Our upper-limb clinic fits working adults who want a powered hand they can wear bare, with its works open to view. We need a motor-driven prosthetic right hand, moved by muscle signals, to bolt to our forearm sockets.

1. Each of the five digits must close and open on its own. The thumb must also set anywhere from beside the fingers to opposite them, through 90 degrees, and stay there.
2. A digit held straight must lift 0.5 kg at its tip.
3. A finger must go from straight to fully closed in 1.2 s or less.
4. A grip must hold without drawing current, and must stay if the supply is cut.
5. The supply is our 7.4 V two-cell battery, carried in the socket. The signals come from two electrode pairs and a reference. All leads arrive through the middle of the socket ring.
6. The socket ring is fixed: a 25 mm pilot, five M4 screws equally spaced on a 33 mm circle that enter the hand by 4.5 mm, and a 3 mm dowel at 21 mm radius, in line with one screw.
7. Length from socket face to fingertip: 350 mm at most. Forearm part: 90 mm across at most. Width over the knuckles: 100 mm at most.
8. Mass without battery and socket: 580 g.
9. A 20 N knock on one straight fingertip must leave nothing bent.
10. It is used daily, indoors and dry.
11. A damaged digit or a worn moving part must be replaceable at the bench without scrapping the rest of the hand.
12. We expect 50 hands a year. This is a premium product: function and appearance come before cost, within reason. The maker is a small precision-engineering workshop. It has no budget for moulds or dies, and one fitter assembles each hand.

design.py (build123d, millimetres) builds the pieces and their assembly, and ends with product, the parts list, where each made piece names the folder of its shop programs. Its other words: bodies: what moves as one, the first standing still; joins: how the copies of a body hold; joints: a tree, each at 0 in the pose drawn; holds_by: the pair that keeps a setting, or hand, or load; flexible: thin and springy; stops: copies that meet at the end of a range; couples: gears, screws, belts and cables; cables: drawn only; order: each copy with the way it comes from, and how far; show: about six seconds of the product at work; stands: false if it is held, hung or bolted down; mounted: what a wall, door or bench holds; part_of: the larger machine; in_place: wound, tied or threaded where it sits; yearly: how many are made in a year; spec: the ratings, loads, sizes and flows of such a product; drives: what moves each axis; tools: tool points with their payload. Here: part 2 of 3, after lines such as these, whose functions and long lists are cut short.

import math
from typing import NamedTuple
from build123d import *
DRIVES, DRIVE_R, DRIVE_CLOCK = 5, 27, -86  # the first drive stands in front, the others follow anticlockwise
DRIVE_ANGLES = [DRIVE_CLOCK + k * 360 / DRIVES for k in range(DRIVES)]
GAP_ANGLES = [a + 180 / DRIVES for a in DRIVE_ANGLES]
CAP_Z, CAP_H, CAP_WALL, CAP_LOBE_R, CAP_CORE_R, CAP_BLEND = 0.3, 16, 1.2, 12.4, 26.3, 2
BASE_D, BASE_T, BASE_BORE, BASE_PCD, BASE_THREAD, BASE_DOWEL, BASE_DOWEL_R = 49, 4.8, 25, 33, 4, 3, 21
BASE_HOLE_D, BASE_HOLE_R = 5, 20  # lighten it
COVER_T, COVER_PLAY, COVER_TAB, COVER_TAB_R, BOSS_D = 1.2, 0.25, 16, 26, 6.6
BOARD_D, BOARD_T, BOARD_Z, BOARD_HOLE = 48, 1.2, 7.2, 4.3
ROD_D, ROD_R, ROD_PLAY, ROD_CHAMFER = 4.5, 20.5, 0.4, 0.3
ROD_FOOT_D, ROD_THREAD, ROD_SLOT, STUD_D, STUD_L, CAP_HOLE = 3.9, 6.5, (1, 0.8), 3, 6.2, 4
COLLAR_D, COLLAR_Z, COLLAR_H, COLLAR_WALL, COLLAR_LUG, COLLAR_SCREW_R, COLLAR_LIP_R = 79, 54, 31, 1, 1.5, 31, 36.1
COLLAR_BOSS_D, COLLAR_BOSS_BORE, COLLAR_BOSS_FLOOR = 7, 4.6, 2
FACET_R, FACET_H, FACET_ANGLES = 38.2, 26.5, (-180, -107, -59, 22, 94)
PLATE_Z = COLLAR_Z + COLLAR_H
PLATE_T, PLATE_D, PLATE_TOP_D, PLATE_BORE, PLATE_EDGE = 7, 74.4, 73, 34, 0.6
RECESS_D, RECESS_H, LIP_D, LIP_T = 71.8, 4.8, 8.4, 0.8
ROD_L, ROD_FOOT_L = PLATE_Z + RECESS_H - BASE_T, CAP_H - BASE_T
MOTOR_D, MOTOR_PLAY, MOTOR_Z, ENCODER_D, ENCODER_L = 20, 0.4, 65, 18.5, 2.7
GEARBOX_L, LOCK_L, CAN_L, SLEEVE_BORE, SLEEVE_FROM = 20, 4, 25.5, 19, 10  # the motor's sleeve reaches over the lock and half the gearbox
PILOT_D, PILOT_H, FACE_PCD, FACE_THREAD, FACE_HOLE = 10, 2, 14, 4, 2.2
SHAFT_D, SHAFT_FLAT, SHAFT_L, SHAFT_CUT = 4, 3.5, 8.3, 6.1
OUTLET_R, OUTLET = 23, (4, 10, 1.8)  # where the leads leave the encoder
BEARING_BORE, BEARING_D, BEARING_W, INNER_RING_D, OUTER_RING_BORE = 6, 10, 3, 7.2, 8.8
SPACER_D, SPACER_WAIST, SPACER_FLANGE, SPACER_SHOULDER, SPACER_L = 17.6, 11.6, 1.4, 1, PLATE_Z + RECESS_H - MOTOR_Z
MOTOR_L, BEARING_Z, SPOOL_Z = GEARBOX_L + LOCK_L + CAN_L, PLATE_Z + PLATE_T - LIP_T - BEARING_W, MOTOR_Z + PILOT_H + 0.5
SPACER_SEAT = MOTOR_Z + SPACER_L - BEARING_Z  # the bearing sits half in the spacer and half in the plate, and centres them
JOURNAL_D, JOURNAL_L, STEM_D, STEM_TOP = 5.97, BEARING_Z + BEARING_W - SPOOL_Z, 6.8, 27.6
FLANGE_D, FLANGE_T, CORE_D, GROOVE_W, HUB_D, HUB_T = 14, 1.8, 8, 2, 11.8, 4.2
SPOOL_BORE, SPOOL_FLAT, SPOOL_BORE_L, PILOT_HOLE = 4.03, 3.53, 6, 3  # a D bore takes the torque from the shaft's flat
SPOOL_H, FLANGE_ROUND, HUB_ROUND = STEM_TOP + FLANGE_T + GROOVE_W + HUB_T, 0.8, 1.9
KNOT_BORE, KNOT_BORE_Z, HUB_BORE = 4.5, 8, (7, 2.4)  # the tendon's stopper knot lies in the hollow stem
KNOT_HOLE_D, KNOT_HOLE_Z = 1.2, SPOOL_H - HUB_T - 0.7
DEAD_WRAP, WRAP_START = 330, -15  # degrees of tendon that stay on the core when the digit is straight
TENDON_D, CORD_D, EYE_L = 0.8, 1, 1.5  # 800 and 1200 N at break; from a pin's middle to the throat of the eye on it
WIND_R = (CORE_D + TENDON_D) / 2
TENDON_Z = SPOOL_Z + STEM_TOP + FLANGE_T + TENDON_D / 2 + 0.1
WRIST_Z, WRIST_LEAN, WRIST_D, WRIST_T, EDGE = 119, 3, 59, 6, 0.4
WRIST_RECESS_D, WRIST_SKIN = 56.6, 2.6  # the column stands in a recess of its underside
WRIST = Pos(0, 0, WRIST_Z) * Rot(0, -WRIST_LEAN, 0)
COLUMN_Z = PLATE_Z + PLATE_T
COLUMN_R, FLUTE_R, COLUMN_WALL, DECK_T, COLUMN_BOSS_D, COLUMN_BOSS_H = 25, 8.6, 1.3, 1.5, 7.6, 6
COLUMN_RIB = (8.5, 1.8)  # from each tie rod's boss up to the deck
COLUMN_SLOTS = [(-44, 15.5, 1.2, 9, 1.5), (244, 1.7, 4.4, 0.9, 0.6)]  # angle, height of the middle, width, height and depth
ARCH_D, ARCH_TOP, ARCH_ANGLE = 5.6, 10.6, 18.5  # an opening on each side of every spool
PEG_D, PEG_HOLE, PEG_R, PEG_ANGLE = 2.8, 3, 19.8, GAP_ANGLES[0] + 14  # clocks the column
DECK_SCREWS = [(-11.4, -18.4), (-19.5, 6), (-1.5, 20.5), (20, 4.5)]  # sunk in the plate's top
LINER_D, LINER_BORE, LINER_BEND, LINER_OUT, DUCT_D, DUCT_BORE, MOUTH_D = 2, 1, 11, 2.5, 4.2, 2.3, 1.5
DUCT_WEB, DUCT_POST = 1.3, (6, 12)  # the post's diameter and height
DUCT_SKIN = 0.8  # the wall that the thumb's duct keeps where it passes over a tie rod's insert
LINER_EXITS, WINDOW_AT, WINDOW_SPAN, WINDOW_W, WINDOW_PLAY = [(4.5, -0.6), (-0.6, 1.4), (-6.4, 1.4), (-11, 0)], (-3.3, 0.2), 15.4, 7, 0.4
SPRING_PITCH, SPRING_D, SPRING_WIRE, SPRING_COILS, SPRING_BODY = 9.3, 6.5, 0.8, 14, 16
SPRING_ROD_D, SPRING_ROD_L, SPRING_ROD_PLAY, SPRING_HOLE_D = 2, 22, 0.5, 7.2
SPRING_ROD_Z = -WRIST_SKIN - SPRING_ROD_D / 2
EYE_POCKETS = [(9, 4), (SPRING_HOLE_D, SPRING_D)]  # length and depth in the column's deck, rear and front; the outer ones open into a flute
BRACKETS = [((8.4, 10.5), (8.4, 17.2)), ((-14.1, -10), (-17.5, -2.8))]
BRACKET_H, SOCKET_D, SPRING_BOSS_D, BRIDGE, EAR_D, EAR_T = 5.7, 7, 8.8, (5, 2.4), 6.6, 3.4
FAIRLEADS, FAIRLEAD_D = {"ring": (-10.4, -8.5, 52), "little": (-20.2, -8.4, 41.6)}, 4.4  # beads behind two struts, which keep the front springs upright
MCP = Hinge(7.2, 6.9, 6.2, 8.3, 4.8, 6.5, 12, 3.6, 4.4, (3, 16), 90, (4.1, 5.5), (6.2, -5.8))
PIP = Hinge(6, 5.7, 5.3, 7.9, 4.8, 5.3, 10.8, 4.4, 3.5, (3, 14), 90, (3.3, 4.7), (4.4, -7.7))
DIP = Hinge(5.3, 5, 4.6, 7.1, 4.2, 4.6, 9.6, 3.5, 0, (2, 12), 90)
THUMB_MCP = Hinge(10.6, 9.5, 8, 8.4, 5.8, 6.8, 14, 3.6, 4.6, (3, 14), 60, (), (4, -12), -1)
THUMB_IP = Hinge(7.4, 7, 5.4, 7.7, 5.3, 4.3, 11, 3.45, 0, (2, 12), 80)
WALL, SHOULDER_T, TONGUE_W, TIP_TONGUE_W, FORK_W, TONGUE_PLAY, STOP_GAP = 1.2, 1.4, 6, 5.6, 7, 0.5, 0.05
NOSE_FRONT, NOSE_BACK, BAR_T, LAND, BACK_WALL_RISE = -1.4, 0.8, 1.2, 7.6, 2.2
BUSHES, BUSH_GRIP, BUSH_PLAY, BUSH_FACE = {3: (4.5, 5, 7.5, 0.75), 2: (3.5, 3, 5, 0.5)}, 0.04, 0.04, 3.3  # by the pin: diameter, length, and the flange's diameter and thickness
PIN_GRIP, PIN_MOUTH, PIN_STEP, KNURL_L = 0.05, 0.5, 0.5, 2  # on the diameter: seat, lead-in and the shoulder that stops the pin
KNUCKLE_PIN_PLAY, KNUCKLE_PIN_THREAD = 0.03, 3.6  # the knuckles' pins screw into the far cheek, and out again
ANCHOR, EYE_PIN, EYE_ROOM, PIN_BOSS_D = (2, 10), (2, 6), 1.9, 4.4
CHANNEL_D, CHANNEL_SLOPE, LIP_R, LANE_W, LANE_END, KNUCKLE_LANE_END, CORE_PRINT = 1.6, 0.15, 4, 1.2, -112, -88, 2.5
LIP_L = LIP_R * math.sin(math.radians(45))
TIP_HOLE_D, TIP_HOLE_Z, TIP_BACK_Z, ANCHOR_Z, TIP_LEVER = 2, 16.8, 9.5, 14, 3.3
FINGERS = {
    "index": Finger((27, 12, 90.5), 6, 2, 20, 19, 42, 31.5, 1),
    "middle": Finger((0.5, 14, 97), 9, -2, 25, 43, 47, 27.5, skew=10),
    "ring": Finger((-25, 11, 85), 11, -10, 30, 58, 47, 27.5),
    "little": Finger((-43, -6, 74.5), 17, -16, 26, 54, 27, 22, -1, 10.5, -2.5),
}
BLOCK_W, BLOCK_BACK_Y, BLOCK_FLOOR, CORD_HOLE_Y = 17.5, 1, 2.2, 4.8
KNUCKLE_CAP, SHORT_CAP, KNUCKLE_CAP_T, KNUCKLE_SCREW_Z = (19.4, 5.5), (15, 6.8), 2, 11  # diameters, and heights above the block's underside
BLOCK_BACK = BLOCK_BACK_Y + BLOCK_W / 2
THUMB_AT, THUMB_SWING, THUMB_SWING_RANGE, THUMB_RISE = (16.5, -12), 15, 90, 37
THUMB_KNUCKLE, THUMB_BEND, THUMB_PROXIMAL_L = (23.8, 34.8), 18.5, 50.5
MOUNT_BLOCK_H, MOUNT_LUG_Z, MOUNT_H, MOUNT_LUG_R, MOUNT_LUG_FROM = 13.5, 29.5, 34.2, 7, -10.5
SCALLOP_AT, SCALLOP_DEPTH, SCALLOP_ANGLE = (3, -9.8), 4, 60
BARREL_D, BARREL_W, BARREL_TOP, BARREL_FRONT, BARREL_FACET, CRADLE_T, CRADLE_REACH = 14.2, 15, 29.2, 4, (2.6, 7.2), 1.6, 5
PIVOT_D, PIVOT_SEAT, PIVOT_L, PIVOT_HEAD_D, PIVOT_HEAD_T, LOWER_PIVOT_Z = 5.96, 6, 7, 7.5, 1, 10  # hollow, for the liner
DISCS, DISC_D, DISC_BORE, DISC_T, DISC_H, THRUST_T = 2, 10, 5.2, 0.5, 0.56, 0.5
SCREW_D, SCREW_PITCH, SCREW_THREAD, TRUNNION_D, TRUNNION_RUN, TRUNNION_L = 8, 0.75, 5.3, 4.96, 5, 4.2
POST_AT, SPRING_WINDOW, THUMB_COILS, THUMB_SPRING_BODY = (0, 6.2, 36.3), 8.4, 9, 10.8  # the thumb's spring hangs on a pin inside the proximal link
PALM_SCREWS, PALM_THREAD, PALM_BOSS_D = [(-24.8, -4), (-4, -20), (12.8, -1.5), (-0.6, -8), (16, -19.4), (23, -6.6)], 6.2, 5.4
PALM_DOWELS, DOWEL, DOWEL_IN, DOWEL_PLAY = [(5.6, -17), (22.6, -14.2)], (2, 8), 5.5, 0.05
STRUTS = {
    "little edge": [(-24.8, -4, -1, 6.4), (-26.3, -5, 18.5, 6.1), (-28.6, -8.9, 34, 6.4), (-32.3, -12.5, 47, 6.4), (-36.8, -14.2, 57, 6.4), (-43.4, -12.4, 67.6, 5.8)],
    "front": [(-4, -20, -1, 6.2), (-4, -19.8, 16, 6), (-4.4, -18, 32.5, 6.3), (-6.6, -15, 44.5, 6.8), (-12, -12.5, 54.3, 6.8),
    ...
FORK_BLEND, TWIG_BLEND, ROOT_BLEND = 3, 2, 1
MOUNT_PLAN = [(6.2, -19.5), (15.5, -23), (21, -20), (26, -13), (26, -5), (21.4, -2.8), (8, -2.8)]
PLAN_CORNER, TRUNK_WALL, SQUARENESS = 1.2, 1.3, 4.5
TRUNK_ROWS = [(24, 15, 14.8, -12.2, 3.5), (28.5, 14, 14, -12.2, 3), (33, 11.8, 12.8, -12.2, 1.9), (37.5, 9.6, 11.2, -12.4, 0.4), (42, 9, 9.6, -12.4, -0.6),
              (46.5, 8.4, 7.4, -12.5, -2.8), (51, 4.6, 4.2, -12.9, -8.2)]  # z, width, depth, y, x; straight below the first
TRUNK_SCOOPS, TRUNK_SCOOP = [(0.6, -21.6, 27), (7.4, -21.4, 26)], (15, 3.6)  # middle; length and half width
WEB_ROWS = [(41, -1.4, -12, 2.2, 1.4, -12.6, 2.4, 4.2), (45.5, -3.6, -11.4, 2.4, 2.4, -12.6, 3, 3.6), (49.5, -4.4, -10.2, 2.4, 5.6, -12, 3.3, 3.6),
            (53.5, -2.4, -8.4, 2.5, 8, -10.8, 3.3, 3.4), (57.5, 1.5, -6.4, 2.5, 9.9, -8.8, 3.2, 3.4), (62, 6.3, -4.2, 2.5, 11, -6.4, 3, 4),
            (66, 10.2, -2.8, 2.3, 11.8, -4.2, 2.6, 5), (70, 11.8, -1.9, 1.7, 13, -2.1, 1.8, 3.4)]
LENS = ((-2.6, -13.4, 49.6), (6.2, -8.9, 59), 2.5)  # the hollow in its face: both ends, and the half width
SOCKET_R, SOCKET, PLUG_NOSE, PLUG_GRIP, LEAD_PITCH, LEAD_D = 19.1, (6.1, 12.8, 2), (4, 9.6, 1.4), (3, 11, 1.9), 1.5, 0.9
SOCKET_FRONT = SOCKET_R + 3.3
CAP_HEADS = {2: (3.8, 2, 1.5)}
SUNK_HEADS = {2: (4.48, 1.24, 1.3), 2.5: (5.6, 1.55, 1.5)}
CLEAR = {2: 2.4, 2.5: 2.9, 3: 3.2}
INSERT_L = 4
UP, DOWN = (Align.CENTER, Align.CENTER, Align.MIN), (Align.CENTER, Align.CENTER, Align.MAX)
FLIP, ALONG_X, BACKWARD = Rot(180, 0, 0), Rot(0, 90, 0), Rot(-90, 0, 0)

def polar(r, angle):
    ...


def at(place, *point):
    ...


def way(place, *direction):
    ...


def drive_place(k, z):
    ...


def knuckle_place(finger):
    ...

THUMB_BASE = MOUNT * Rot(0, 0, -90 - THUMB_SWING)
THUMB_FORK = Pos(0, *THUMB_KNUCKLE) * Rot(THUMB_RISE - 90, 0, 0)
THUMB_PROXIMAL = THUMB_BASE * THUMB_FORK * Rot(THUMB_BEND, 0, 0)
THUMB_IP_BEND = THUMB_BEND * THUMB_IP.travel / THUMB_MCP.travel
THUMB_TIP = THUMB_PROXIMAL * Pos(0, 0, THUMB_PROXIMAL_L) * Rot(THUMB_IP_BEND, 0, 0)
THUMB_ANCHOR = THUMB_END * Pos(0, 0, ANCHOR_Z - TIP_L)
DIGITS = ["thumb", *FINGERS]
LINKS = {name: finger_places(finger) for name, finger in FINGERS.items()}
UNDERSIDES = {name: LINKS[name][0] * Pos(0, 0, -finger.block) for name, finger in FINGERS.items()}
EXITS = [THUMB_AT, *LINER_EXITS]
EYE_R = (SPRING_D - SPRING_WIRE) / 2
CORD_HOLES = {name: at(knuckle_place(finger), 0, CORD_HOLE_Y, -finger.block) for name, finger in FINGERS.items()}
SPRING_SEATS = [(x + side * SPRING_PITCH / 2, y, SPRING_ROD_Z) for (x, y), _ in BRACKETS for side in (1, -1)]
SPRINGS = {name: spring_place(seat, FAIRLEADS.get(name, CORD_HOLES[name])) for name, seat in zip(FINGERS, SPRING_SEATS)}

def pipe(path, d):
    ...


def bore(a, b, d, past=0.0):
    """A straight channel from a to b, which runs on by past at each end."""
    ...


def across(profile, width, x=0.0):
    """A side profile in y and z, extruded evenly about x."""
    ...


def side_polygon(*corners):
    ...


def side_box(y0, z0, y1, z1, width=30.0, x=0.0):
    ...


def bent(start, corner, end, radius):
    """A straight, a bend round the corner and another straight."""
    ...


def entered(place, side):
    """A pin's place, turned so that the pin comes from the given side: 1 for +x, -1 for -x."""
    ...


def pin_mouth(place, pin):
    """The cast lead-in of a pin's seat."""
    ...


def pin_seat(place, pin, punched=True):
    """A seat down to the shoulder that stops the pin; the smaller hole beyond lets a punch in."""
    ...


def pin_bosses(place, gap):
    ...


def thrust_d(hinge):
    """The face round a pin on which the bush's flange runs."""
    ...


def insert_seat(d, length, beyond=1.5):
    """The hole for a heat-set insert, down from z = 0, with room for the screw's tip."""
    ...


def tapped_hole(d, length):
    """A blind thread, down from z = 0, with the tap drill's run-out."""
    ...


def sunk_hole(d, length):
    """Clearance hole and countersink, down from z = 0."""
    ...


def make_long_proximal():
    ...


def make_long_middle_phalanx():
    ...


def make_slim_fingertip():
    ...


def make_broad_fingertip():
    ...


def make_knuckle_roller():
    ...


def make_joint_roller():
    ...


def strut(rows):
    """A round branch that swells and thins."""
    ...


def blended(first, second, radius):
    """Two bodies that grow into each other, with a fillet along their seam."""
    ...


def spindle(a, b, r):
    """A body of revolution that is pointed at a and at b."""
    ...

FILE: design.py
def skinned(sections):
    """A smooth body through level sections, each a closed curve through its points."""
    with BuildPart() as body:
        for z, points in sections:
            with BuildSketch(Plane.XY.offset(z)):
                make_face(Edge.make_spline([Vector(p) for p in points], periodic=True, parameters=list(range(len(points) + 1))))
        loft()
    return body.part


def web_section(x0, y0, r0, x1, y1, r1, waist):
    """Two round edges with a thinner band between them."""
    left, right, turn = Vector(x0, y0), Vector(x1, y1), math.degrees(math.atan2(y1 - y0, x1 - x0))
    back, front = ((left + right) / 2 + Vector(polar(waist / 2, turn + a)) for a in (90, -90))
    return [back, *(left + Vector(polar(r0, turn + a)) for a in (105, 155, 205, 255)), front, *(right + Vector(polar(r1, turn + a)) for a in (-75, -25, 25, 75))]


def web():
    with BuildPart() as body:
        add(skinned((z, web_section(*sizes)) for z, *sizes in WEB_ROWS))
        add(spindle(*LENS), mode=Mode.SUBTRACT)
    return body.part


def plan(corners, inset=0.0):
    with BuildSketch() as outline:
        Polygon(*corners, align=None)
        if inset:
            offset(amount=-inset)
        fillet(outline.vertices(), PLAN_CORNER)
    return outline.sketch


def trunk_body(rows, inset=0.0):
    """Its sections lie between a circle and a square."""
    squircle = [polar(sum(abs(c) ** SQUARENESS for c in polar(1, a)) ** (-1 / SQUARENESS), a) for a in range(90, 450, 45)]
    with BuildPart() as body:
        add(skinned((z, [(x + u * (width / 2 - inset), y + v * (depth / 2 - inset)) for u, v in squircle]) for z, width, depth, y, x in rows))
        extrude(body.faces().sort_by(Axis.Z)[0], amount=rows[0][0] + 1, dir=(0, 0, -1))
    return body.part


def trunk():
    """The trunk, and the thumb's mount that grows out of it: a block, a cradle for the barrel and a lug above."""
    with BuildPart() as body:
        add(trunk_body(TRUNK_ROWS))
        for x, y, z in TRUNK_SCOOPS:
            add(spindle((x, y, z - TRUNK_SCOOP[0] / 2), (x, y, z + TRUNK_SCOOP[0] / 2), TRUNK_SCOOP[1]), mode=Mode.SUBTRACT)
        add(strut(STRUTS["rib"]))
        extrude(plan(MOUNT_PLAN), amount=MOUNT_BLOCK_H)
        with Locations(THUMB_AT):
            with Locations((CRADLE_REACH, BARREL_W / 2, 0)):
                Box(CRADLE_REACH + BARREL_W / 2 + 1, CRADLE_T, MOUNT_H, align=(Align.MAX, Align.MIN, Align.MIN))
        with BuildSketch(Plane.XY.offset(MOUNT_LUG_Z)):
            with Locations(THUMB_AT):
                Circle(MOUNT_LUG_R)
                Polygon((MOUNT_LUG_FROM, -MOUNT_LUG_R), (0, -MOUNT_LUG_R), (0, 0), (CRADLE_REACH, 0), (CRADLE_REACH, BARREL_W / 2), (MOUNT_LUG_FROM, BARREL_W / 2), align=None)
        extrude(amount=MOUNT_H - MOUNT_LUG_Z)
        with Locations((THUMB_AT[0] + SCALLOP_AT[0], THUMB_AT[1] + SCALLOP_AT[1], MOUNT_BLOCK_H)):
            Cone(0, SCALLOP_DEPTH * math.tan(math.radians(SCALLOP_ANGLE / 2)), SCALLOP_DEPTH, align=DOWN, mode=Mode.SUBTRACT)
    return body.part


def trunk_hollow():
    """Open below, round the bosses of the screws and dowels."""
    with BuildPart() as hollow:
        add(trunk_body([row for row in TRUNK_ROWS if row[0] < MOUNT_H], TRUNK_WALL))
        add(side_box(-25, TRUNK_SCOOPS[0][2] - TRUNK_SCOOP[0] / 2, TRUNK_SCOOPS[0][1] + TRUNK_SCOOP[1] + TRUNK_WALL, MOUNT_H, 40), mode=Mode.SUBTRACT)
        add(side_box(-25, LOWER_PIVOT_Z, 5, MOUNT_H, 20, THUMB_AT[0] - BARREL_W / 2 - TRUNK_WALL + 10), mode=Mode.SUBTRACT)
        extrude(plan(MOUNT_PLAN, TRUNK_WALL), amount=LOWER_PIVOT_Z)
        with Locations(*PALM_SCREWS):
            Cylinder(PALM_BOSS_D / 2, LOWER_PIVOT_Z, align=UP, mode=Mode.SUBTRACT)
        with Locations(*PALM_DOWELS):
            Cylinder(PIN_BOSS_D / 2, DOWEL_IN + 1.5, align=UP, mode=Mode.SUBTRACT)
    return hollow.part


def block_outline(inset=0.0):
    w, front = BLOCK_W / 2 - inset, inset - MCP.cheek
    with BuildSketch() as outline:
        with BuildLine():
            Polyline((-w, BLOCK_BACK_Y), (-w, front), (w, front), (w, BLOCK_BACK_Y))
            ThreePointArc((w, BLOCK_BACK_Y), (0, BLOCK_BACK - inset), (-w, BLOCK_BACK_Y))
        make_face()
    return outline.sketch


def knuckle_block(height):
    """Its cheeks are round in front. A land at their back stops the shoulder when the finger is straight."""
    top, r = MCP.shoulder - STOP_GAP, MCP.cheek
    with BuildSketch() as waste:
        with BuildLine():
            RadiusArc((-r, 0), (0, r), r)
            Polyline((0, r), (1.5, top), (LAND, top))
            RadiusArc((LAND, top), (LAND + top, 0), top)
            Polyline((LAND + top, 0), (20, 20), (-20, 20), (-20, 0), (-r, 0))
        make_face()
    with BuildPart() as block:
        extrude(Plane.XY.offset(-height) * block_outline(), amount=height + MCP.shoulder)
        add(across(waste.sketch, 30), mode=Mode.SUBTRACT)
    return block.part


def waisted(a, b, low=22, high=32):
    """A channel from a to b whose mouths flare all round in arcs, through these angles."""
    r, length = CHANNEL_D / 2, (b - a).length
    (low_r, start), (high_r, rise) = ((r + LIP_R - sag, along) for sag, along in (polar(LIP_R, low), polar(LIP_R, high)))
    end = max(length - rise, start + 0.1)
    with BuildPart() as channel:
        with BuildSketch(Plane.XZ):
            with BuildLine():
                Polyline((high_r, end + rise), (high_r, end + rise + 1.5), (0, end + rise + 1.5), (0, -1.2), (low_r, -1.2), (low_r, 0))
                RadiusArc((low_r, 0), (r, start), LIP_R)
                Line((r, start), (r, end))
                RadiusArc((r, end), (high_r, end + rise), LIP_R)
            make_face()
        revolve(axis=Axis.Z)
    return Location(Plane(a, z_dir=b - a)) * channel.part


def block_ways(finger):
    """Through a knuckle block's floor: the tendon and the return cord."""
    return ((Vector(0, finger.hole, -finger.block), Vector(0, -MCP.leaves, -MCP.floor)),
            (Vector(0, CORD_HOLE_Y, -finger.block), Vector(0, MCP.back + 0.4, -MCP.floor)))


def block_anchor(finger):
    return entered(Pos(FORK_W / 2, *MCP.anchor) * Rot(0, 0, finger.skew) * Pos(-FORK_W / 2, 0, 0), 1 if finger.skew else finger.side)


def knuckle_hollow(finger):
    """The slot with room for the coupling cord's eye, the pockets in the cheeks and the cords' holes."""
    room, (tendon, cord), anchor = MCP.tongue + TONGUE_PLAY + 0.2, block_ways(finger), block_anchor(finger)
    slot = side_polygon((room, 10), (-MCP.cheek - 1, 10), (-MCP.cheek - 1, -MCP.floor - 1.5), (-MCP.leaves, -MCP.floor), (room, -MCP.floor))
    with BuildPart() as cut:
        extrude(Plane.XY.offset(BLOCK_FLOOR - finger.block) * block_outline(WALL), amount=finger.block - BLOCK_FLOOR + MCP.cheek - WALL)
        add([across(side_polygon((-15, 0), (WALL - MCP.cheek, 0), (-3, MCP.cheek - 2), (0, MCP.cheek - WALL), (-15, 10)), 30),
             side_box(-15, -15, 15, 15, FORK_W), bore((-12, 0, 0), (12, 0, 0), thrust_d(MCP)), *pin_bosses(anchor, FORK_W)], mode=Mode.SUBTRACT)
        for way_through in (across(slot, FORK_W), bore((0.8, *MCP.anchor), (FORK_W / 2, *MCP.anchor), 2 * EYE_ROOM), waisted(*tendon), waisted(*cord, high=15),
                            pin_mouth(entered(Pos(), finger.side), (MCP.pin[0], BLOCK_W - 0.6)), pin_mouth(anchor, ANCHOR)):
            add(way_through)
    return cut.part


def fairlead(name):
    """The hole in a bead: it flares from the spring's line into the knuckle's."""
    middle = Vector(FAIRLEADS[name])
    ahead = (way(SPRINGS[name], 0, 0, 1) + (CORD_HOLES[name] - middle).normalized()).normalized() * (FAIRLEAD_D / 2 - 0.5)
    return middle - ahead, middle + ahead


KNUCKLE_SCREW = Pos(0, BLOCK_BACK + KNUCKLE_CAP_T, KNUCKLE_SCREW_Z) * BACKWARD


def palm_casting():
    branch = {name: strut(rows) for name, rows in STRUTS.items() if name != "rib"}
    block = {name: knuckle_place(finger) * knuckle_block(finger.block) for name, finger in FINGERS.items()}
    front = blended(branch["front"], blended(branch["ring fork"], branch["middle bridge"], TWIG_BLEND), FORK_BLEND)
    with BuildPart() as palm:
        add(blended(blended(blended(branch["little edge"], branch["brace"], ROOT_BLEND), front, ROOT_BLEND), block["little"], ROOT_BLEND))
        add(block["ring"])
        add(blended(blended(branch["stem"], branch["middle fork"], FORK_BLEND), block["middle"], ROOT_BLEND))
        add(blended(branch["index edge"], block["index"], ROOT_BLEND))
        for body in (branch["ring bridge"], trunk(), web()):
            add(body)
        with Locations(*FAIRLEADS.values()):
            Sphere(FAIRLEAD_D / 2)
        Box(80, 80, 10, align=DOWN, mode=Mode.SUBTRACT)
        with Locations((*THUMB_AT, MOUNT_BLOCK_H)):  # the cradle
            Box(BARREL_W, BARREL_W, MOUNT_LUG_Z - MOUNT_BLOCK_H, align=UP, mode=Mode.SUBTRACT)
        add([trunk_hollow(), *(waisted(*fairlead(name), 24, 24) for name in FAIRLEADS)], mode=Mode.SUBTRACT)
        for finger in FINGERS.values():
            add(knuckle_place(finger) * knuckle_hollow(finger), mode=Mode.SUBTRACT)
    return palm.part


def palm_holes():
    """Plain holes, each along the x of its place; the far end of a knuckle pin's seat is tapped."""
    upward, (d, length) = Rot(0, -90, 0), MCP.pin
    holes = [(Pos(THUMB_AT) * upward, PIVOT_SEAT, LOWER_PIVOT_Z, MOUNT_BLOCK_H + 0.5), *((Pos(spot) * upward, DOWEL[0] - PIN_GRIP, 0, DOWEL_IN) for spot in PALM_DOWELS)]
    for finger in FINGERS.values():
        place = knuckle_place(finger)
        holes += [(entered(place, finger.side), d, -BLOCK_W / 2, FORK_W / 2 - 0.5), *pin_seat(place * block_anchor(finger), ANCHOR, False)]
    return holes


def palm_threads():
    """Tapped holes, each down the z of its place: the place, the thread, its length, and whether it is blind."""
    threads = [(Pos(*THUMB_AT, MOUNT_H), SCREW_D, MOUNT_H - MOUNT_LUG_Z, False), *((Pos(spot) * FLIP, 2.5, PALM_THREAD, True) for spot in PALM_SCREWS)]
    for finger in FINGERS.values():
        place = knuckle_place(finger)
        threads += [(entered(place, finger.side) * Pos(FORK_W / 2, 0, 0) * Rot(0, -90, 0), MCP.pin[0], (BLOCK_W - FORK_W) / 2, False),
                    (place * Pos(0, BLOCK_BACK, KNUCKLE_SCREW_Z - finger.block) * BACKWARD, 2, BLOCK_BACK - MCP.tongue - TONGUE_PLAY, False)]
    return threads


def make_palm():
    with BuildPart() as palm:
        add(palm_casting())
        add([bore(at(place, start, 0, 0), at(place, end, 0, 0), d) for place, d, start, end in palm_holes()], mode=Mode.SUBTRACT)
        for place, d, length, blind in palm_threads():
            add(place * tapped_hole(d, length) if blind else bore(place.position, at(place, 0, 0, -length), d, 0.1), mode=Mode.SUBTRACT)
    return palm.part


def knuckle_cap(d, z):
    """A round shield that lies on the knuckle block's back."""
    with BuildPart() as cap:
        with BuildSketch(Plane.XY.offset(z - d / 2 - 1)):
            with Locations((0, BLOCK_BACK_Y)):
                Circle(BLOCK_W / 2 + KNUCKLE_CAP_T)
                Circle(BLOCK_W / 2, mode=Mode.SUBTRACT)
        extrude(amount=d + 2)
        add(bore((0, BLOCK_BACK_Y + 3, z), (0, 20, z), d), mode=Mode.INTERSECT)
        add(KNUCKLE_SCREW * sunk_hole(2, KNUCKLE_CAP_T + 1), mode=Mode.SUBTRACT)
    return cap.part


def make_knuckle_cap():
    return knuckle_cap(*KNUCKLE_CAP)


def make_short_knuckle_cap():
    return knuckle_cap(*SHORT_CAP)


def liner_window(play=0.0):
    with BuildSketch() as window:
        with Locations(WINDOW_AT):
            SlotCenterToCenter(WINDOW_SPAN, WINDOW_W - play)
    return window.sketch


def make_wrist_plate():
    with BuildPart() as plate:
        Cylinder(WRIST_D / 2, WRIST_T, align=DOWN)
        chamfer(plate.edges().filter_by(GeomType.CIRCLE), EDGE)
        with Locations((0, 0, -WRIST_SKIN)):
            Cylinder(WRIST_RECESS_D / 2, WRIST_T, align=DOWN, mode=Mode.SUBTRACT)
        extrude(liner_window(), amount=-WRIST_T, mode=Mode.SUBTRACT)
        for spots, d in (([seat[:2] for seat in SPRING_SEATS], SPRING_HOLE_D), ([THUMB_AT], CLEAR[2.5]), (PALM_DOWELS, DOWEL[0] + DOWEL_PLAY), ([ear for _, ear in BRACKETS], 2)):
            with Locations(*spots):
                Cylinder(d / 2, WRIST_T, align=DOWN, mode=Mode.SUBTRACT)
        for x, y in PALM_SCREWS:
            add(Pos(x, y, -WRIST_SKIN) * FLIP * sunk_hole(2.5, WRIST_T), mode=Mode.SUBTRACT)
        for spot in DECK_SCREWS:
            add(Pos(spot) * sunk_hole(2.5, WRIST_T), mode=Mode.SUBTRACT)
    return plate.part


def spring_bracket(k):
    """A boss round each of two springs, a bridge between them and an ear behind."""
    middle, ear = BRACKETS[k]
    places = list(SPRINGS.values())[2 * k:2 * k + 2]
    with BuildPart() as bracket:
        add([bore(at(place, 0, 0, 0), at(place, 0, 0, 12), SPRING_BOSS_D) for place in places])
        with Locations((*middle, BRACKET_H)):
            Box(SPRING_PITCH, *BRIDGE, align=DOWN)
        Box(2 * WRIST_D, 2 * WRIST_D, BRACKET_H, align=UP, mode=Mode.INTERSECT)
        with BuildSketch():
            for place in places:
                seat = Vector(place.position.X, place.position.Y)
                if (seat - Vector(ear)).length < SPRING_PITCH:
                    SlotCenterPoint((seat + Vector(ear)) / 2, ear, EAR_D)
        extrude(amount=EAR_T)
        add([bore(at(place, 0, 0, -2), at(place, 0, 0, 14), SOCKET_D) for place in places], mode=Mode.SUBTRACT)
        add(Pos(*ear, EAR_T) * sunk_hole(2, EAR_T), mode=Mode.SUBTRACT)
    return bracket.part


def make_rear_spring_bracket():
    return spring_bracket(0)


def make_spring_bracket():
    return spring_bracket(1)


def make_spring_rod():
    with BuildPart() as rod:
        Cylinder(SPRING_ROD_D / 2, SPRING_ROD_L)
    return rod.part


def tendon_run(k):
    """From the spool's tangent, level into the column, and round one bend on to the line of the thumb's axis or of a finger's knuckle."""
    spool, top = Vector(*polar(DRIVE_R, DRIVE_ANGLES[k]), TENDON_Z), at(WRIST, *EXITS[k], 0)
    rising = (at(UNDERSIDES[DIGITS[k]], 0, FINGERS[DIGITS[k]].hole, 0) - top).normalized() if k else way(WRIST, 0, 0, 1)
    corner = top + rising * (TENDON_Z - top.Z) / rising.Z
    ahead = (corner - spool).normalized().rotate(Axis.Z, -math.degrees(math.asin(WIND_R / (corner - spool).length)))
    wall = spool + ahead.rotate(Axis.Z, 90) * WIND_R + ahead * math.sqrt(FLUTE_R**2 - WIND_R**2)
    return wall, corner, top + rising * (LINER_OUT if k else LOWER_PIVOT_Z + PIVOT_L), ahead


def liner_path(k, inset=1.8):
    wall, corner, top, ahead = tendon_run(k)
    return bent(wall + ahead * inset, corner, top, LINER_BEND)


def duct_web(k):
    """A flat wall in the plane of a duct's bend, from the bend's corner back into its flute."""
    wall, corner, top, ahead = tendon_run(k)
    start = wall - ahead
    with BuildPart() as sheet:
        with BuildLine() as outline:
            Polyline(start, corner, top, top - ahead * (top - start).dot(ahead), close=True)
        extrude(Face(outline.wire()), amount=DUCT_WEB / 2, both=True)
    return sheet.part

def fluted(inset):
    with BuildSketch() as outline:
        Circle(COLUMN_R - inset)
        with PolarLocations(DRIVE_R, DRIVES, DRIVE_CLOCK):
            Circle(FLUTE_R + inset, mode=Mode.SUBTRACT)
        fillet(outline.vertices(), 1)
    return outline.sketch


def make_column():
    """The tendon module between the plates; its origin is the forearm's."""
    deck, height = WRIST * Pos(0, 0, -WRIST_SKIN), WRIST_Z - COLUMN_Z
    with BuildPart() as room:
        extrude(Plane.XY.offset(COLUMN_Z) * fluted(COLUMN_WALL), amount=height)
        split(bisect_by=Plane(deck).offset(-DECK_T), keep=Keep.BOTTOM)
        for k in range(DRIVES):  # ducts for the liners
            add(pipe(liner_path(k, -1), DUCT_D), mode=Mode.SUBTRACT)
        for k in range(1, DRIVES):
            add(duct_web(k), mode=Mode.SUBTRACT)
        with Locations((0, 0, TENDON_Z - DUCT_WEB)):
            Cylinder(DUCT_POST[0] / 2, DUCT_POST[1], align=UP, mode=Mode.SUBTRACT)
        with Locations(*((*polar(ROD_R, a), COLUMN_Z) for a in GAP_ANGLES)):
            Cylinder(COLUMN_BOSS_D / 2, COLUMN_BOSS_H, align=UP, mode=Mode.SUBTRACT)
        with Locations((0, 0, COLUMN_Z)), PolarLocations(COLUMN_R - COLUMN_RIB[0] / 2, DRIVES, GAP_ANGLES[0]):
            Box(*COLUMN_RIB, height, align=UP, mode=Mode.SUBTRACT)
        with Locations(*(deck * Pos(spot) for spot in DECK_SCREWS)):
            Cylinder(COLUMN_BOSS_D / 2, COLUMN_BOSS_H, align=DOWN, mode=Mode.SUBTRACT)
        with Locations((*polar(PEG_R, PEG_ANGLE), COLUMN_Z)):
            Cylinder(PEG_D / 2 + 0.6, 2.5, align=UP, mode=Mode.SUBTRACT)
        with Locations(*(deck * Pos(middle) for middle, _ in BRACKETS)):  # a trough for each spring rod
            Box(SPRING_ROD_L + 2 * COLUMN_WALL + SPRING_ROD_PLAY, SPRING_ROD_D + 2 * COLUMN_WALL + SPRING_ROD_PLAY, SPRING_ROD_D + COLUMN_WALL + 0.3, align=DOWN, mode=Mode.SUBTRACT)
    with BuildPart() as rod_seats:
        for a in GAP_ANGLES:
            add(Pos(*polar(ROD_R, a), COLUMN_Z) * FLIP * insert_seat(3, INSERT_L, 1))
        add(pipe(liner_path(0), DUCT_BORE + 2 * DUCT_SKIN), mode=Mode.SUBTRACT)
    with BuildPart() as column:
        extrude(Plane.XY.offset(COLUMN_Z) * fluted(0), amount=height)
        split(bisect_by=Plane(deck), keep=Keep.BOTTOM)
        add(room.part, mode=Mode.SUBTRACT)
        extrude(Plane(deck) * liner_window(WINDOW_PLAY), amount=WRIST_SKIN)
        with Locations(*(deck * Pos(middle) for middle, _ in BRACKETS)):
            Box(SPRING_ROD_L + SPRING_ROD_PLAY, SPRING_ROD_D + SPRING_ROD_PLAY, SPRING_ROD_D + 0.3, align=DOWN, mode=Mode.SUBTRACT)
        for (middle, _), pocket in zip(BRACKETS, EYE_POCKETS):  # room for the eyes
            with Locations(deck * Pos(middle)), GridLocations(SPRING_PITCH, 1, 2, 1):
                Box(SPRING_D / 2, *pocket, align=DOWN, mode=Mode.SUBTRACT)
        with Locations(*((*polar(COLUMN_R, a + side * ARCH_ANGLE), COLUMN_Z + ARCH_TOP - ARCH_D / 2) for a in DRIVE_ANGLES for side in (-1, 1))):
            Cylinder(ARCH_D / 2, ARCH_TOP, align=DOWN, mode=Mode.SUBTRACT)
            Sphere(ARCH_D / 2, mode=Mode.SUBTRACT)
        with Locations(*(deck * Pos(ear) for _, ear in BRACKETS)):  # room for the screws' tips
            Cylinder(CLEAR[2.5] / 2, 2 * DECK_T, align=DOWN, mode=Mode.SUBTRACT)
        with Locations((*polar(PEG_R, PEG_ANGLE), COLUMN_Z)):
            Cylinder(PEG_D / 2, PLATE_T - RECESS_H, align=DOWN)
        chamfer(column.faces().sort_by(Axis.Z)[0].edges(), PLATE_EDGE)
        add(rod_seats.part, mode=Mode.SUBTRACT)
        for k in range(DRIVES):
            wall, _, _, ahead = tendon_run(k)
            add(pipe(liner_path(k, 1.7), DUCT_BORE), mode=Mode.SUBTRACT)
            add(bore(wall - ahead, wall + ahead * 1.8, MOUTH_D), mode=Mode.SUBTRACT)
        for spot in DECK_SCREWS:
            add(deck * Pos(spot) * insert_seat(2.5, INSERT_L, 1), mode=Mode.SUBTRACT)
        for angle, z, width, tall, depth in COLUMN_SLOTS:
            with Locations(Rot(0, 0, angle) * Pos(COLUMN_R, 0, COLUMN_Z + z)):
                Box(2 * depth, width, tall, mode=Mode.SUBTRACT)
    return column.part


# ================================================================ drive section

def make_motor_plate():
    """The underside of its rim is z = 0; spacers, collar and tie rods bear on the floor of the recess."""
    with BuildPart() as plate:
        Cone(PLATE_D / 2, PLATE_TOP_D / 2, PLATE_T, align=UP)
        chamfer(plate.edges().filter_by(GeomType.CIRCLE).sort_by(Axis.Z)[-1], PLATE_EDGE)
        Cylinder(PLATE_BORE / 2, PLATE_T, align=UP, mode=Mode.SUBTRACT)
        Cylinder(RECESS_D / 2, RECESS_H, align=UP, mode=Mode.SUBTRACT)
        Cone(RECESS_D / 2 + EDGE, RECESS_D / 2, EDGE, align=UP, mode=Mode.SUBTRACT)
        with Locations((0, 0, RECESS_H)), PolarLocations(DRIVE_R, DRIVES, DRIVE_CLOCK):
            Cylinder(BEARING_D / 2, BEARING_W - SPACER_SEAT, align=UP, mode=Mode.SUBTRACT)
            Cylinder(LIP_D / 2, PLATE_T, align=UP, mode=Mode.SUBTRACT)
            Cone(BEARING_D / 2 + 0.3, BEARING_D / 2, 0.3, align=UP, mode=Mode.SUBTRACT)
        for k in range(DRIVES):
            for side in (-1, 1):
                add(drive_place(k, PLATE_T) * Pos(0, side * FACE_PCD / 2) * sunk_hole(2, PLATE_T), mode=Mode.SUBTRACT)
        with PolarLocations(COLLAR_SCREW_R, DRIVES, GAP_ANGLES[0]):
            Cylinder(2 / 2, PLATE_T, align=UP, mode=Mode.SUBTRACT)
        with PolarLocations(ROD_R, DRIVES, GAP_ANGLES[0]):
            Cylinder(CLEAR[STUD_D] / 2, PLATE_T, align=UP, mode=Mode.SUBTRACT)
        with Locations(polar(PEG_R, PEG_ANGLE)):
            Cylinder(PEG_HOLE / 2, PLATE_T, align=UP, mode=Mode.SUBTRACT)
    return plate.part


def make_motor_spacer():
    """The face on the gearbox is z = 0; its shoulder holds the bearing's outer ring in the plate."""
    r, waist, hole, pilot, seat = SPACER_D / 2, SPACER_WAIST / 2, OUTER_RING_BORE / 2, PILOT_D / 2, BEARING_D / 2
    low, high, shoulder = SPACER_FLANGE, SPACER_L - SPACER_FLANGE, SPACER_L - SPACER_SEAT
    with BuildPart() as spacer:
        with BuildSketch(Plane.XZ):
            Polygon((pilot + 0.3, 0), (r, 0), (r, low), (waist, low), (waist, high), (r, high), (r, SPACER_L), (seat + 0.3, SPACER_L), (seat, SPACER_L - 0.3), (seat, shoulder),
                    (hole, shoulder), (hole, shoulder - SPACER_SHOULDER), (pilot, shoulder - SPACER_SHOULDER), (pilot, 0.3), align=None)
        revolve(axis=Axis.Z)
        with Locations((0, -FACE_PCD / 2), (0, FACE_PCD / 2)):
            Cylinder(FACE_HOLE / 2, SPACER_L, align=UP, mode=Mode.SUBTRACT)
    return spacer.part


def spool_bore():
    with BuildSketch() as bore_section:
        Circle(SPOOL_BORE / 2)
        with Locations((SPOOL_FLAT, 0)):
            Rectangle(SPOOL_BORE, SPOOL_BORE, mode=Mode.SUBTRACT)
    return bore_section.sketch


def make_spool():
    """The journal's end is z = 0, and the tendon comes out of the core at +x."""
    groove, hub, pilot, knot, (cup, deep) = STEM_TOP + FLANGE_T, SPOOL_H - HUB_T, PILOT_HOLE / 2, KNOT_BORE / 2, HUB_BORE
    with BuildPart() as spool:
        with BuildSketch(Plane.XZ) as profile:
            Polygon((pilot, KNOT_BORE_Z), (pilot, SPOOL_BORE / 2 + 0.3 - pilot), (SPOOL_BORE / 2 + 0.3, 0), (JOURNAL_D / 2 - 0.3, 0), (JOURNAL_D / 2, 0.3),
                    (JOURNAL_D / 2, JOURNAL_L), (STEM_D / 2, JOURNAL_L), (STEM_D / 2, STEM_TOP), (FLANGE_D / 2, STEM_TOP), (FLANGE_D / 2, groove), (CORE_D / 2, groove),
                    (CORE_D / 2, hub), (HUB_D / 2, hub), (HUB_D / 2, SPOOL_H), (cup / 2, SPOOL_H), (cup / 2, SPOOL_H - deep), (knot, SPOOL_H - deep), (knot, KNOT_BORE_Z), align=None)
            fillet(profile.vertices().filter_by_position(Axis.X, FLANGE_D / 2 - 0.1, FLANGE_D), FLANGE_ROUND)
            fillet(profile.vertices().filter_by_position(Axis.X, HUB_D / 2 - 0.1, HUB_D / 2 + 0.1), HUB_ROUND)
        revolve(axis=Axis.Z)
        extrude(spool_bore(), amount=SPOOL_BORE_L, mode=Mode.SUBTRACT)
        add(bore((0, 0, KNOT_HOLE_Z), (CORE_D / 2, 0, KNOT_HOLE_Z), KNOT_HOLE_D), mode=Mode.SUBTRACT)
    return spool.part


def make_collar():
    r, inner = COLLAR_D / 2, COLLAR_D / 2 - COLLAR_WALL
    with BuildPart() as collar:
        Cylinder(r, COLLAR_H, align=UP)
        fillet(collar.edges().filter_by(GeomType.CIRCLE), 0.6)
        with BuildSketch(Plane.XY.offset(COLLAR_WALL)):
            Circle(inner)
            for angle in FACET_ANGLES:
                with Locations(Rot(0, 0, angle) * Pos(FACET_R - COLLAR_WALL, 0)):
                    Rectangle(5, 40, align=(Align.MIN, Align.CENTER), mode=Mode.SUBTRACT)
        extrude(amount=COLLAR_H - 2 * COLLAR_WALL, mode=Mode.SUBTRACT)
        with Locations((0, 0, COLLAR_H)):
            Cylinder(COLLAR_LIP_R, COLLAR_WALL, align=DOWN, mode=Mode.SUBTRACT)
        with BuildSketch(Plane.XY.offset(COLLAR_H - COLLAR_LUG)):  # lugs
            with PolarLocations(COLLAR_SCREW_R + 1.5, DRIVES, GAP_ANGLES[0]):
                RectangleRounded(10, 9, 3)
        extrude(amount=COLLAR_LUG)
        with Locations((0, 0, COLLAR_H)), PolarLocations(COLLAR_SCREW_R, DRIVES, GAP_ANGLES[0]):
            Cylinder(COLLAR_BOSS_D / 2, RECESS_H, align=UP)
        with PolarLocations(ROD_R, DRIVES, GAP_ANGLES[0]):
            Cylinder((ROD_D + ROD_PLAY) / 2, COLLAR_WALL, align=UP, mode=Mode.SUBTRACT)
        with PolarLocations(DRIVE_R, DRIVES, DRIVE_CLOCK):
            Cylinder((MOTOR_D + MOTOR_PLAY) / 2, COLLAR_H, align=UP, mode=Mode.SUBTRACT)
        with PolarLocations(COLLAR_SCREW_R, DRIVES, GAP_ANGLES[0]):
            Cylinder(CLEAR[2] / 2, COLLAR_H + RECESS_H, align=UP, mode=Mode.SUBTRACT)
            Cylinder(COLLAR_BOSS_BORE / 2, COLLAR_H + RECESS_H - COLLAR_BOSS_FLOOR, align=UP, mode=Mode.SUBTRACT)  # for screw and driver
        Cylinder(15, COLLAR_WALL, align=UP, mode=Mode.SUBTRACT)
        for angle in FACET_ANGLES:
            with Locations(Rot(0, 0, angle) * Pos(FACET_R, 0, COLLAR_H)):
                Box(5, 30, FACET_H, align=(Align.MIN, Align.CENTER, Align.MAX), mode=Mode.SUBTRACT)
    return collar.part


def make_tie_rod():
    """Stands on the socket flange at z = 0; its stud passes the motor plate and screws into the column."""
    r, foot, stud, c = ROD_D / 2, ROD_FOOT_D / 2, STUD_D / 2, ROD_CHAMFER
    with BuildPart() as rod:
        with BuildSketch(Plane.XZ):
            Polygon((0, 0), (foot - 0.2, 0), (foot, 0.2), (foot, ROD_FOOT_L), (r, ROD_FOOT_L), (r, ROD_L), (stud, ROD_L), (stud, ROD_L + STUD_L - c),
                    (stud - c, ROD_L + STUD_L), (0, ROD_L + STUD_L), align=None)
        revolve(axis=Axis.Z)
        add(FLIP * tapped_hole(2.5, ROD_THREAD), mode=Mode.SUBTRACT)
        Box(ROD_D, *ROD_SLOT, align=UP, mode=Mode.SUBTRACT)
    return rod.part


def make_socket_flange():
    """Its underside, z = 0, is the face that is bolted to the wearer's socket; the leads pass its bore."""
    with BuildPart() as flange:
        Cylinder(BASE_D / 2, BASE_T, align=UP)
        Cylinder(BASE_BORE / 2, BASE_T, align=UP, mode=Mode.SUBTRACT)
        chamfer(flange.edges().group_by(Axis.Z)[0], EDGE)
        with PolarLocations(BASE_PCD / 2, DRIVES, DRIVE_CLOCK):
            Cylinder(BASE_THREAD / 2, BASE_T, align=UP, mode=Mode.SUBTRACT)
        with Locations(polar(BASE_DOWEL_R, DRIVE_ANGLES[1])):
            Cylinder(BASE_DOWEL / 2, BASE_T, align=UP, mode=Mode.SUBTRACT)
        with PolarLocations(BASE_HOLE_R, 2 * DRIVES, DRIVE_CLOCK + 90 / DRIVES):
            Cylinder(BASE_HOLE_D / 2, BASE_T, align=UP, mode=Mode.SUBTRACT)
        for a in GAP_ANGLES:
            add(Pos(polar(ROD_R, a)) * FLIP * sunk_hole(2.5, BASE_T), mode=Mode.SUBTRACT)
    return flange.part


def lobed(inset):
    with BuildSketch() as outline:
        Circle(CAP_CORE_R - inset)
        with PolarLocations(DRIVE_R, DRIVES, DRIVE_CLOCK):
            Circle(CAP_LOBE_R - inset)
        fillet([v for v in outline.vertices() if abs(math.hypot(v.X, v.Y) - CAP_CORE_R + inset) < 0.01], CAP_BLEND + inset)
    return outline.sketch


def make_end_cap():
    board_top = BOARD_Z + BOARD_T
    with BuildPart() as cap:
        extrude(Plane.XY.offset(CAP_Z) * lobed(0), amount=CAP_H - CAP_Z)
        chamfer(cap.edges().group_by(Axis.Z)[0] + cap.edges().group_by(Axis.Z)[-1], EDGE)
        extrude(lobed(CAP_WALL), amount=CAP_H - CAP_WALL, mode=Mode.SUBTRACT)
        with PolarLocations(DRIVE_R, DRIVES, DRIVE_CLOCK):
            Cylinder((MOTOR_D + MOTOR_PLAY) / 2, CAP_H, align=UP, mode=Mode.SUBTRACT)
        with Locations(*((*polar(ROD_R, a), CAP_H) for a in GAP_ANGLES)):  # posts for the board
            Cylinder(BOSS_D / 2, CAP_H - board_top, align=DOWN)
            Cylinder(CAP_HOLE / 2, CAP_H, align=DOWN, mode=Mode.SUBTRACT)
    return cap.part


def make_board_cover():
    """Closes the end cap's lobes round the socket flange; its posts stand on the flange and carry the board."""
    with BuildSketch() as lids:
        add(lobed(CAP_WALL + COVER_PLAY))
        Circle(BASE_D / 2 + 2 * COVER_PLAY, mode=Mode.SUBTRACT)
    with BuildSketch() as tabs:
        with PolarLocations(COVER_TAB_R, DRIVES, GAP_ANGLES[0]):
            Circle(COVER_TAB / 2)
        add(lobed(CAP_WALL + COVER_PLAY), mode=Mode.INTERSECT)
    with BuildPart() as cover:
        extrude(Plane.XY.offset(BASE_T) * tabs.sketch, amount=COVER_T)
        extrude(Plane.XY.offset(BASE_T) * lids.sketch, amount=-COVER_T)
        with Locations((0, 0, BASE_T)), PolarLocations(ROD_R, DRIVES, GAP_ANGLES[0]):
            Cylinder(BOSS_D / 2, BOARD_Z - BASE_T, align=UP)
            Cylinder((ROD_FOOT_D + COVER_PLAY) / 2, BOARD_Z, align=UP, mode=Mode.SUBTRACT)
    return cover.part


def make_control_board():
    with BuildPart() as board:
        Cylinder(BOARD_D / 2, BOARD_T, align=UP)
        with PolarLocations(ROD_R, DRIVES, GAP_ANGLES[0]):
            Cylinder(BOARD_HOLE / 2, BOARD_T, align=UP, mode=Mode.SUBTRACT)
    return board.part


# ================================================================ bought parts

def make_gearbox():
    """The face is z = 0."""
    with BuildPart() as box:
        Cylinder(MOTOR_D / 2, SLEEVE_FROM, align=DOWN)
        chamfer(box.edges().sort_by(Axis.Z)[-1], EDGE)
        Cylinder(SLEEVE_BORE / 2, GEARBOX_L, align=DOWN)
        Cylinder(PILOT_D / 2 - 0.02, PILOT_H, align=UP)
        with Locations((0, 0, PILOT_H)):
            Cylinder(SHAFT_D / 2 + 0.05, PILOT_H + 6, align=DOWN, mode=Mode.SUBTRACT)
        with Locations((0, -FACE_PCD / 2), (0, FACE_PCD / 2)):
            Cylinder(1, FACE_THREAD, align=DOWN, mode=Mode.SUBTRACT)
    return box.part


def make_back_lock():
    """A two-way roller lock between motor and gears: the motor turns it either way, and the load cannot."""
    with BuildPart() as lock:
        with Locations((0, 0, -GEARBOX_L)):
            Cylinder(SLEEVE_BORE / 2, LOCK_L, align=DOWN)
    return lock.part


def make_motor():
    with BuildPart() as motor:
        with Locations((0, 0, -SLEEVE_FROM)):
            Cylinder(MOTOR_D / 2, MOTOR_L - SLEEVE_FROM, align=DOWN)
            chamfer(motor.edges().sort_by(Axis.Z)[0], EDGE)
            Cylinder(SLEEVE_BORE / 2, GEARBOX_L + LOCK_L - SLEEVE_FROM, align=DOWN, mode=Mode.SUBTRACT)
        with Locations((0, 0, -MOTOR_L)):
            Cylinder(ENCODER_D / 2, ENCODER_L, align=DOWN)
        with Locations((OUTLET_R - DRIVE_R, 0, -MOTOR_L - ENCODER_L)):
            Box(*OUTLET, align=DOWN)
    return motor.part


def make_output_shaft():
    with BuildPart() as shaft:
        with Locations((0, 0, -6)):
            Cylinder(SHAFT_D / 2, SHAFT_L + 6, align=UP)
        chamfer(shaft.edges().sort_by(Axis.Z)[-1], EDGE)
        with Locations((SHAFT_FLAT, 0, SHAFT_L)):
            Box(SHAFT_D, SHAFT_D, SHAFT_CUT, align=DOWN, mode=Mode.SUBTRACT)
    return shaft.part


def ring(outside, inside, height):
    with BuildPart() as part:
        Cylinder(outside / 2, height, align=UP)
        Cylinder(inside / 2, height, align=UP, mode=Mode.SUBTRACT)
    return part.part


def make_disc_spring():
    """Pressed to its working height, with its rim on z = 0."""
    rim, hole = DISC_D / 2, DISC_BORE / 2
    with BuildPart() as disc:
        with BuildSketch(Plane.XZ):
            Polygon((rim, 0), (rim, DISC_T), (hole, DISC_H), (hole, DISC_H - DISC_T), align=None)
        revolve(axis=Axis.Z)
    return disc.part


def make_bearing_outer():
    with BuildPart() as outer:
        add(ring(BEARING_D, OUTER_RING_BORE, BEARING_W))
        with Locations((0, 0, 0.3)):
            add(ring(OUTER_RING_BORE + 0.2, INNER_RING_D + 0.1, BEARING_W - 0.6))  # balls and shields
    return outer.part


def make_liner(k):
    with BuildPart() as liner:
        add(pipe(liner_path(k), LINER_D))
        add(pipe(liner_path(k), LINER_BORE), mode=Mode.SUBTRACT)
    return liner.part


def extension_spring(coils, body, crossed):
    """The middle of its first eye is the origin."""
    turns, upper_z = coils + 0.25 * crossed, body + 2 * EYE_R
    with BuildPart() as spring:
        coil = Edge.make_helix(body / turns, body, EYE_R, (0, 0, EYE_R)).rotate(Axis.Z, 90)
        add(Solid.sweep(Face(Wire.make_circle(SPRING_WIRE / 2, Plane(coil @ 0, z_dir=coil % 0))), coil, is_frenet=True))
        lower = [Vector(0, *polar(EYE_R, a)) for a in range(120, 361, 30)]
        upper = [Vector(x, 0, z + upper_z).rotate(Axis.Z, 0 if crossed else -90) for x, z in (polar(EYE_R, a) for a in range(180, -61, -30))]
        add(pipe(Edge.make_spline([*lower, coil @ 0.001 + Vector(0, 0, 0.1)]), SPRING_WIRE - 0.02))
        add(pipe(Edge.make_spline([coil @ 0.999 - Vector(0, 0, 0.1), *upper]), SPRING_WIRE - 0.02))
    return spring.part


def make_return_spring():
    """Stretched 2.5 (6.3 N) with its finger straight and 8.2 (15.4 N, 1000 MPa in the eyes) with the finger closed."""
    return extension_spring(SPRING_COILS, SPRING_BODY, True)


def make_thumb_spring():
    """Stretched 1.6 (6.3 N) with the thumb straight and 5.4 (15.8 N) with it closed."""
    return extension_spring(THUMB_COILS, THUMB_SPRING_BODY, False)


def make_bush(pin):
    """The face of its flange is z = 0."""
    d, length, flange, thickness = BUSHES[pin]
    with BuildPart() as bush:
        Cylinder((d + BUSH_GRIP) / 2, length, align=DOWN)
        chamfer(bush.edges().sort_by(Axis.Z)[0], 0.2)
        Cylinder(flange / 2, thickness, align=DOWN)
        Cylinder((pin + BUSH_PLAY) / 2, length, align=DOWN, mode=Mode.SUBTRACT)
    return bush.part


def make_dowel(d, length):
    with BuildPart() as pin:
        Cylinder(d / 2, length, align=UP)
        chamfer(pin.edges().filter_by(GeomType.CIRCLE), 0.2)
    return pin.part


def make_knuckle_pin():
    """A slotted headless screw with a plain shank; its slot is at z = 0."""
    d, length = MCP.pin
    with BuildPart() as pin:
        Cylinder(d / 2, length, align=UP)
        chamfer(pin.edges().sort_by(Axis.Z)[-1], 0.3)
        add(ring(d + 1, d - KNUCKLE_PIN_PLAY, length - KNUCKLE_PIN_THREAD), mode=Mode.SUBTRACT)
        Box(d, 0.5, 0.9, align=UP, mode=Mode.SUBTRACT)
    return pin.part


def screw(d, length, head, key, top):
    """Shank down from z = 0, with the head's outline as radius and height, and a hexagon socket from its top."""
    with BuildPart() as part:
        with BuildSketch(Plane.XZ):
            Polygon((0, -length), (0.38 * d, -length), (d / 2, 0.12 * d - length), *head, (0, top), align=None)
        revolve(axis=Axis.Z)
        with BuildSketch(Plane.XY.offset(top)):
            RegularPolygon(key / 2, 6, major_radius=False)
        extrude(amount=-0.45 * d, mode=Mode.SUBTRACT)
    return part.part


def make_cap_screw(d, length):
    head, high, key = CAP_HEADS[d]
    return screw(d, length, [(d / 2, 0), (head / 2, 0), (head / 2, 0.9 * high), (head / 2 - 0.2, high)], key, high)


def make_sunk_screw(d, length):
    head, high, key = SUNK_HEADS[d]
    return screw(d, length, [(d / 2, -high), (head / 2, 0)], key, 0)


def make_insert(d, length):
    with BuildPart() as insert:
        Cylinder((d + 1) / 2, length, align=DOWN)
        Cylinder(d / 2, length, align=DOWN, mode=Mode.SUBTRACT)
    return insert.part


def make_motor_socket():
    """Hangs under the board; its mouth is x = 0, and a rib keys the plug."""
    with BuildPart() as socket:
        Box(*SOCKET, align=(Align.MAX, Align.CENTER, Align.MAX))
        with Locations((0, 0, -SOCKET[2] / 2)):
            Box(PLUG_NOSE[0], PLUG_NOSE[1] - 0.04, PLUG_NOSE[2] - 0.04, align=(Align.MAX, Align.CENTER, Align.CENTER), mode=Mode.SUBTRACT)
        with Locations((0, 3, -SOCKET[2] / 2)):
            Box(PLUG_NOSE[0], 0.6, SOCKET[2] / 2, align=(Align.MAX, Align.CENTER, Align.MAX))
    return socket.part


def make_motor_plug():
    with BuildPart() as plug:
        with Locations((0, 0, -SOCKET[2] / 2)):
            Box(*PLUG_NOSE, align=(Align.MAX, Align.CENTER, Align.CENTER))
            Box(*PLUG_GRIP, align=(Align.MIN, Align.CENTER, Align.CENTER))
        with Locations((0, 3, 0.1 - SOCKET[2] / 2)):
            Box(PLUG_NOSE[0], 0.8, SOCKET[2], align=(Align.MAX, Align.CENTER, Align.MAX), mode=Mode.SUBTRACT)
    return plug.part


def make_header(size, ways, pitch):
    """A shrouded upright socket with its pins and a key slot, hanging under the board."""
    with BuildPart() as header:
        Box(*size, align=DOWN)
        with Locations((0, 0, -1.5)):
            Box(size[0] - 2, size[1] - 1.2, size[2], align=DOWN, mode=Mode.SUBTRACT)
            with GridLocations(pitch, 1, ways, 1):
                Box(0.5, 0.5, size[2] - 2.5, align=DOWN)
        with Locations((0, size[1] / 2, -2.5)):
            Box(size[0] / 2, 1.4, size[2], align=DOWN, mode=Mode.SUBTRACT)
    return header.part


# ================================================================ places

def pull(hinge):
    """The tendon that a joint takes up over its whole travel, as it winds on to the two lips."""
    out = CHANNEL_D / 2 + LIP_R
    inner, outer = Vector(0, -hinge.leaves - out, -hinge.floor - LIP_L), Vector(0, -hinge.enters - out, hinge.lip)
    return (outer - inner).length - (outer.rotate(Axis.X, hinge.travel) - inner).length - (LIP_R + TENDON_D / 2) * math.radians(hinge.travel)


def spool_place(k, wound):
    """A spool, turned so that its tendon leaves the core after that many degrees."""
    ahead = tendon_run(k)[-1]
    return Pos(*polar(DRIVE_R, DRIVE_ANGLES[k]), SPOOL_Z) * Rot(0, 0, math.degrees(math.atan2(ahead.Y, ahead.X)) + 90 + wound - WRAP_START)


HINGES = [
    *((f"{name} {joint}", hinge, LINKS[name][k + 1], finger.bend, ("frame", f"{name} proximal", f"{name} middle")[k], f"{name} {('proximal', 'middle', 'tip')[k]}")
      for name, finger in FINGERS.items() for k, (joint, hinge) in enumerate((("MCP", MCP), ("PIP", PIP), ("DIP", DIP)))),
    ("thumb MCP", THUMB_MCP, THUMB_PROXIMAL, THUMB_BEND, "thumb metacarpal", "thumb proximal"),
    ("thumb IP", THUMB_IP, THUMB_TIP, THUMB_IP_BEND, "thumb proximal", "thumb tip"),
]
# every pin that takes a cord's eye or the thumb's spring: the body that carries it, and its place, which it enters from -x
ANCHORS = [
    ("thumb tip", THUMB_TIP * THUMB_ANCHOR), ("thumb proximal", THUMB_PROXIMAL * Pos(POST_AT)), ("thumb metacarpal", THUMB_BASE * THUMB_FORK * Pos(0, *THUMB_MCP.anchor)),
    *(anchor for name, finger in FINGERS.items() for anchor in (
        (f"{name} tip", LINKS[name][3] * Pos(0, 0, ANCHOR_Z)), (f"{name} proximal", entered(LINKS[name][1] * Pos(0, 0, finger.proximal) * Pos(0, *PIP.anchor), PIP.side)),
        ("frame", LINKS[name][0] * block_anchor(finger)))),
]
EYES = [(body, place * Pos(0, *hinge.eye)) for _, hinge, place, _, _, body in HINGES if hinge.eye]
# what runs on a joint's pin on either side of the tongue: the piece, the body that carries it, and its outer face
RUNNERS = [("Small joint bush" if not hinge.front else "Joint bush" if side != hinge.side else "Joint roller" if hinge is PIP else "Knuckle roller",
            body, place * Pos(side * BUSH_FACE, 0, 0) * Rot(0, 90 * side, 0)) for _, hinge, place, _, _, body in HINGES for side in (-1, 1)]
FINGER_RATIO = round(math.degrees(sum(map(pull, (MCP, PIP, DIP))) / WIND_R) / MCP.travel, 2)  # spool to knuckle
THUMB_RATIO = round(math.degrees(sum(map(pull, (THUMB_MCP, THUMB_IP))) / WIND_R) / THUMB_MCP.travel, 2)
WOUND = [DEAD_WRAP + THUMB_RATIO * THUMB_BEND, *(DEAD_WRAP + FINGER_RATIO * finger.bend for finger in FINGERS.values())]
SPOOLS = [spool_place(k, wound) for k, wound in enumerate(WOUND)]
PIN_SIDES = {f"{name} MCP": finger.side for name, finger in FINGERS.items()} | {"thumb IP": 1}  # the other pins enter from -x
RODS = [WRIST * Pos(*middle, SPRING_ROD_Z) * ALONG_X for middle, _ in BRACKETS]
SOCKETS = [Rot(0, 0, a) * Pos(SOCKET_FRONT, 0, BOARD_Z) for a in DRIVE_ANGLES]


def pin_place(place, pin, side=-1):
    return entered(place, side) * Pos(-pin[1] / 2, 0, 0) * ALONG_X


def joint_pins(size):
    return [pin_place(place, size, PIN_SIDES.get(name, -1)) for name, hinge, place, *_ in HINGES if hinge.pin == size]


def runners(piece):
    return [place for kind, _, place in RUNNERS if kind == piece]


if __name__ == "__main__":
    long_proximal, long_middle, slim_tip, broad_tip = make_long_proximal(), make_long_middle_phalanx(), make_slim_fingertip(), make_broad_fingertip()
    cap, short_cap, disc, spring, spool, rod = make_knuckle_cap(), make_short_knuckle_cap(), make_disc_spring(), make_return_spring(), make_spool(), make_tie_rod()
    gearbox, lock, motor, shaft, spacer = make_gearbox(), make_back_lock(), make_motor(), make_output_shaft(), make_motor_spacer()
    outer, inner, socket, plug = make_bearing_outer(), ring(INNER_RING_D, BEARING_BORE, BEARING_W), make_motor_socket(), make_motor_plug()
    knuckle_pin, joint_pin, short_pin = make_knuckle_pin(), make_dowel(*PIP.pin), make_dowel(*DIP.pin)
    anchor, eye_pin, dowel, spring_rod = make_dowel(*ANCHOR), make_dowel(*EYE_PIN), make_dowel(*DOWEL), make_spring_rod()
    bush, small_bush, knuckle_roller, joint_roller = make_bush(3), make_bush(2), make_knuckle_roller(), make_joint_roller()
    m25_insert, m3_insert, cap_screw = make_insert(2.5, INSERT_L), make_insert(3, INSERT_L), make_cap_screw(2, 4)
    face_screw, knuckle_screw, bracket_screw = (make_sunk_screw(2, length) for length in (30, 5, 6))
    deck_screw, palm_screw, cover_screw = (make_sunk_screw(2.5, length) for length in (6, 8, 10))
    assembly = Compound(children=[
        Pos(0, 0, PLATE_Z) * make_motor_plate(),  # Motor plate-1
        *[drive_place(k, MOTOR_Z) * gearbox for k in range(DRIVES)],  # Gearbox
        *[drive_place(k, MOTOR_Z) * lock for k in range(DRIVES)],  # Back lock
        *[drive_place(k, MOTOR_Z) * motor for k in range(DRIVES)],  # Motor
        *[p * Pos(0, 0, MOTOR_Z - SPOOL_Z) * shaft for p in SPOOLS],  # Output shaft
        *[drive_place(k, MOTOR_Z) * spacer for k in range(DRIVES)],  # Motor spacer
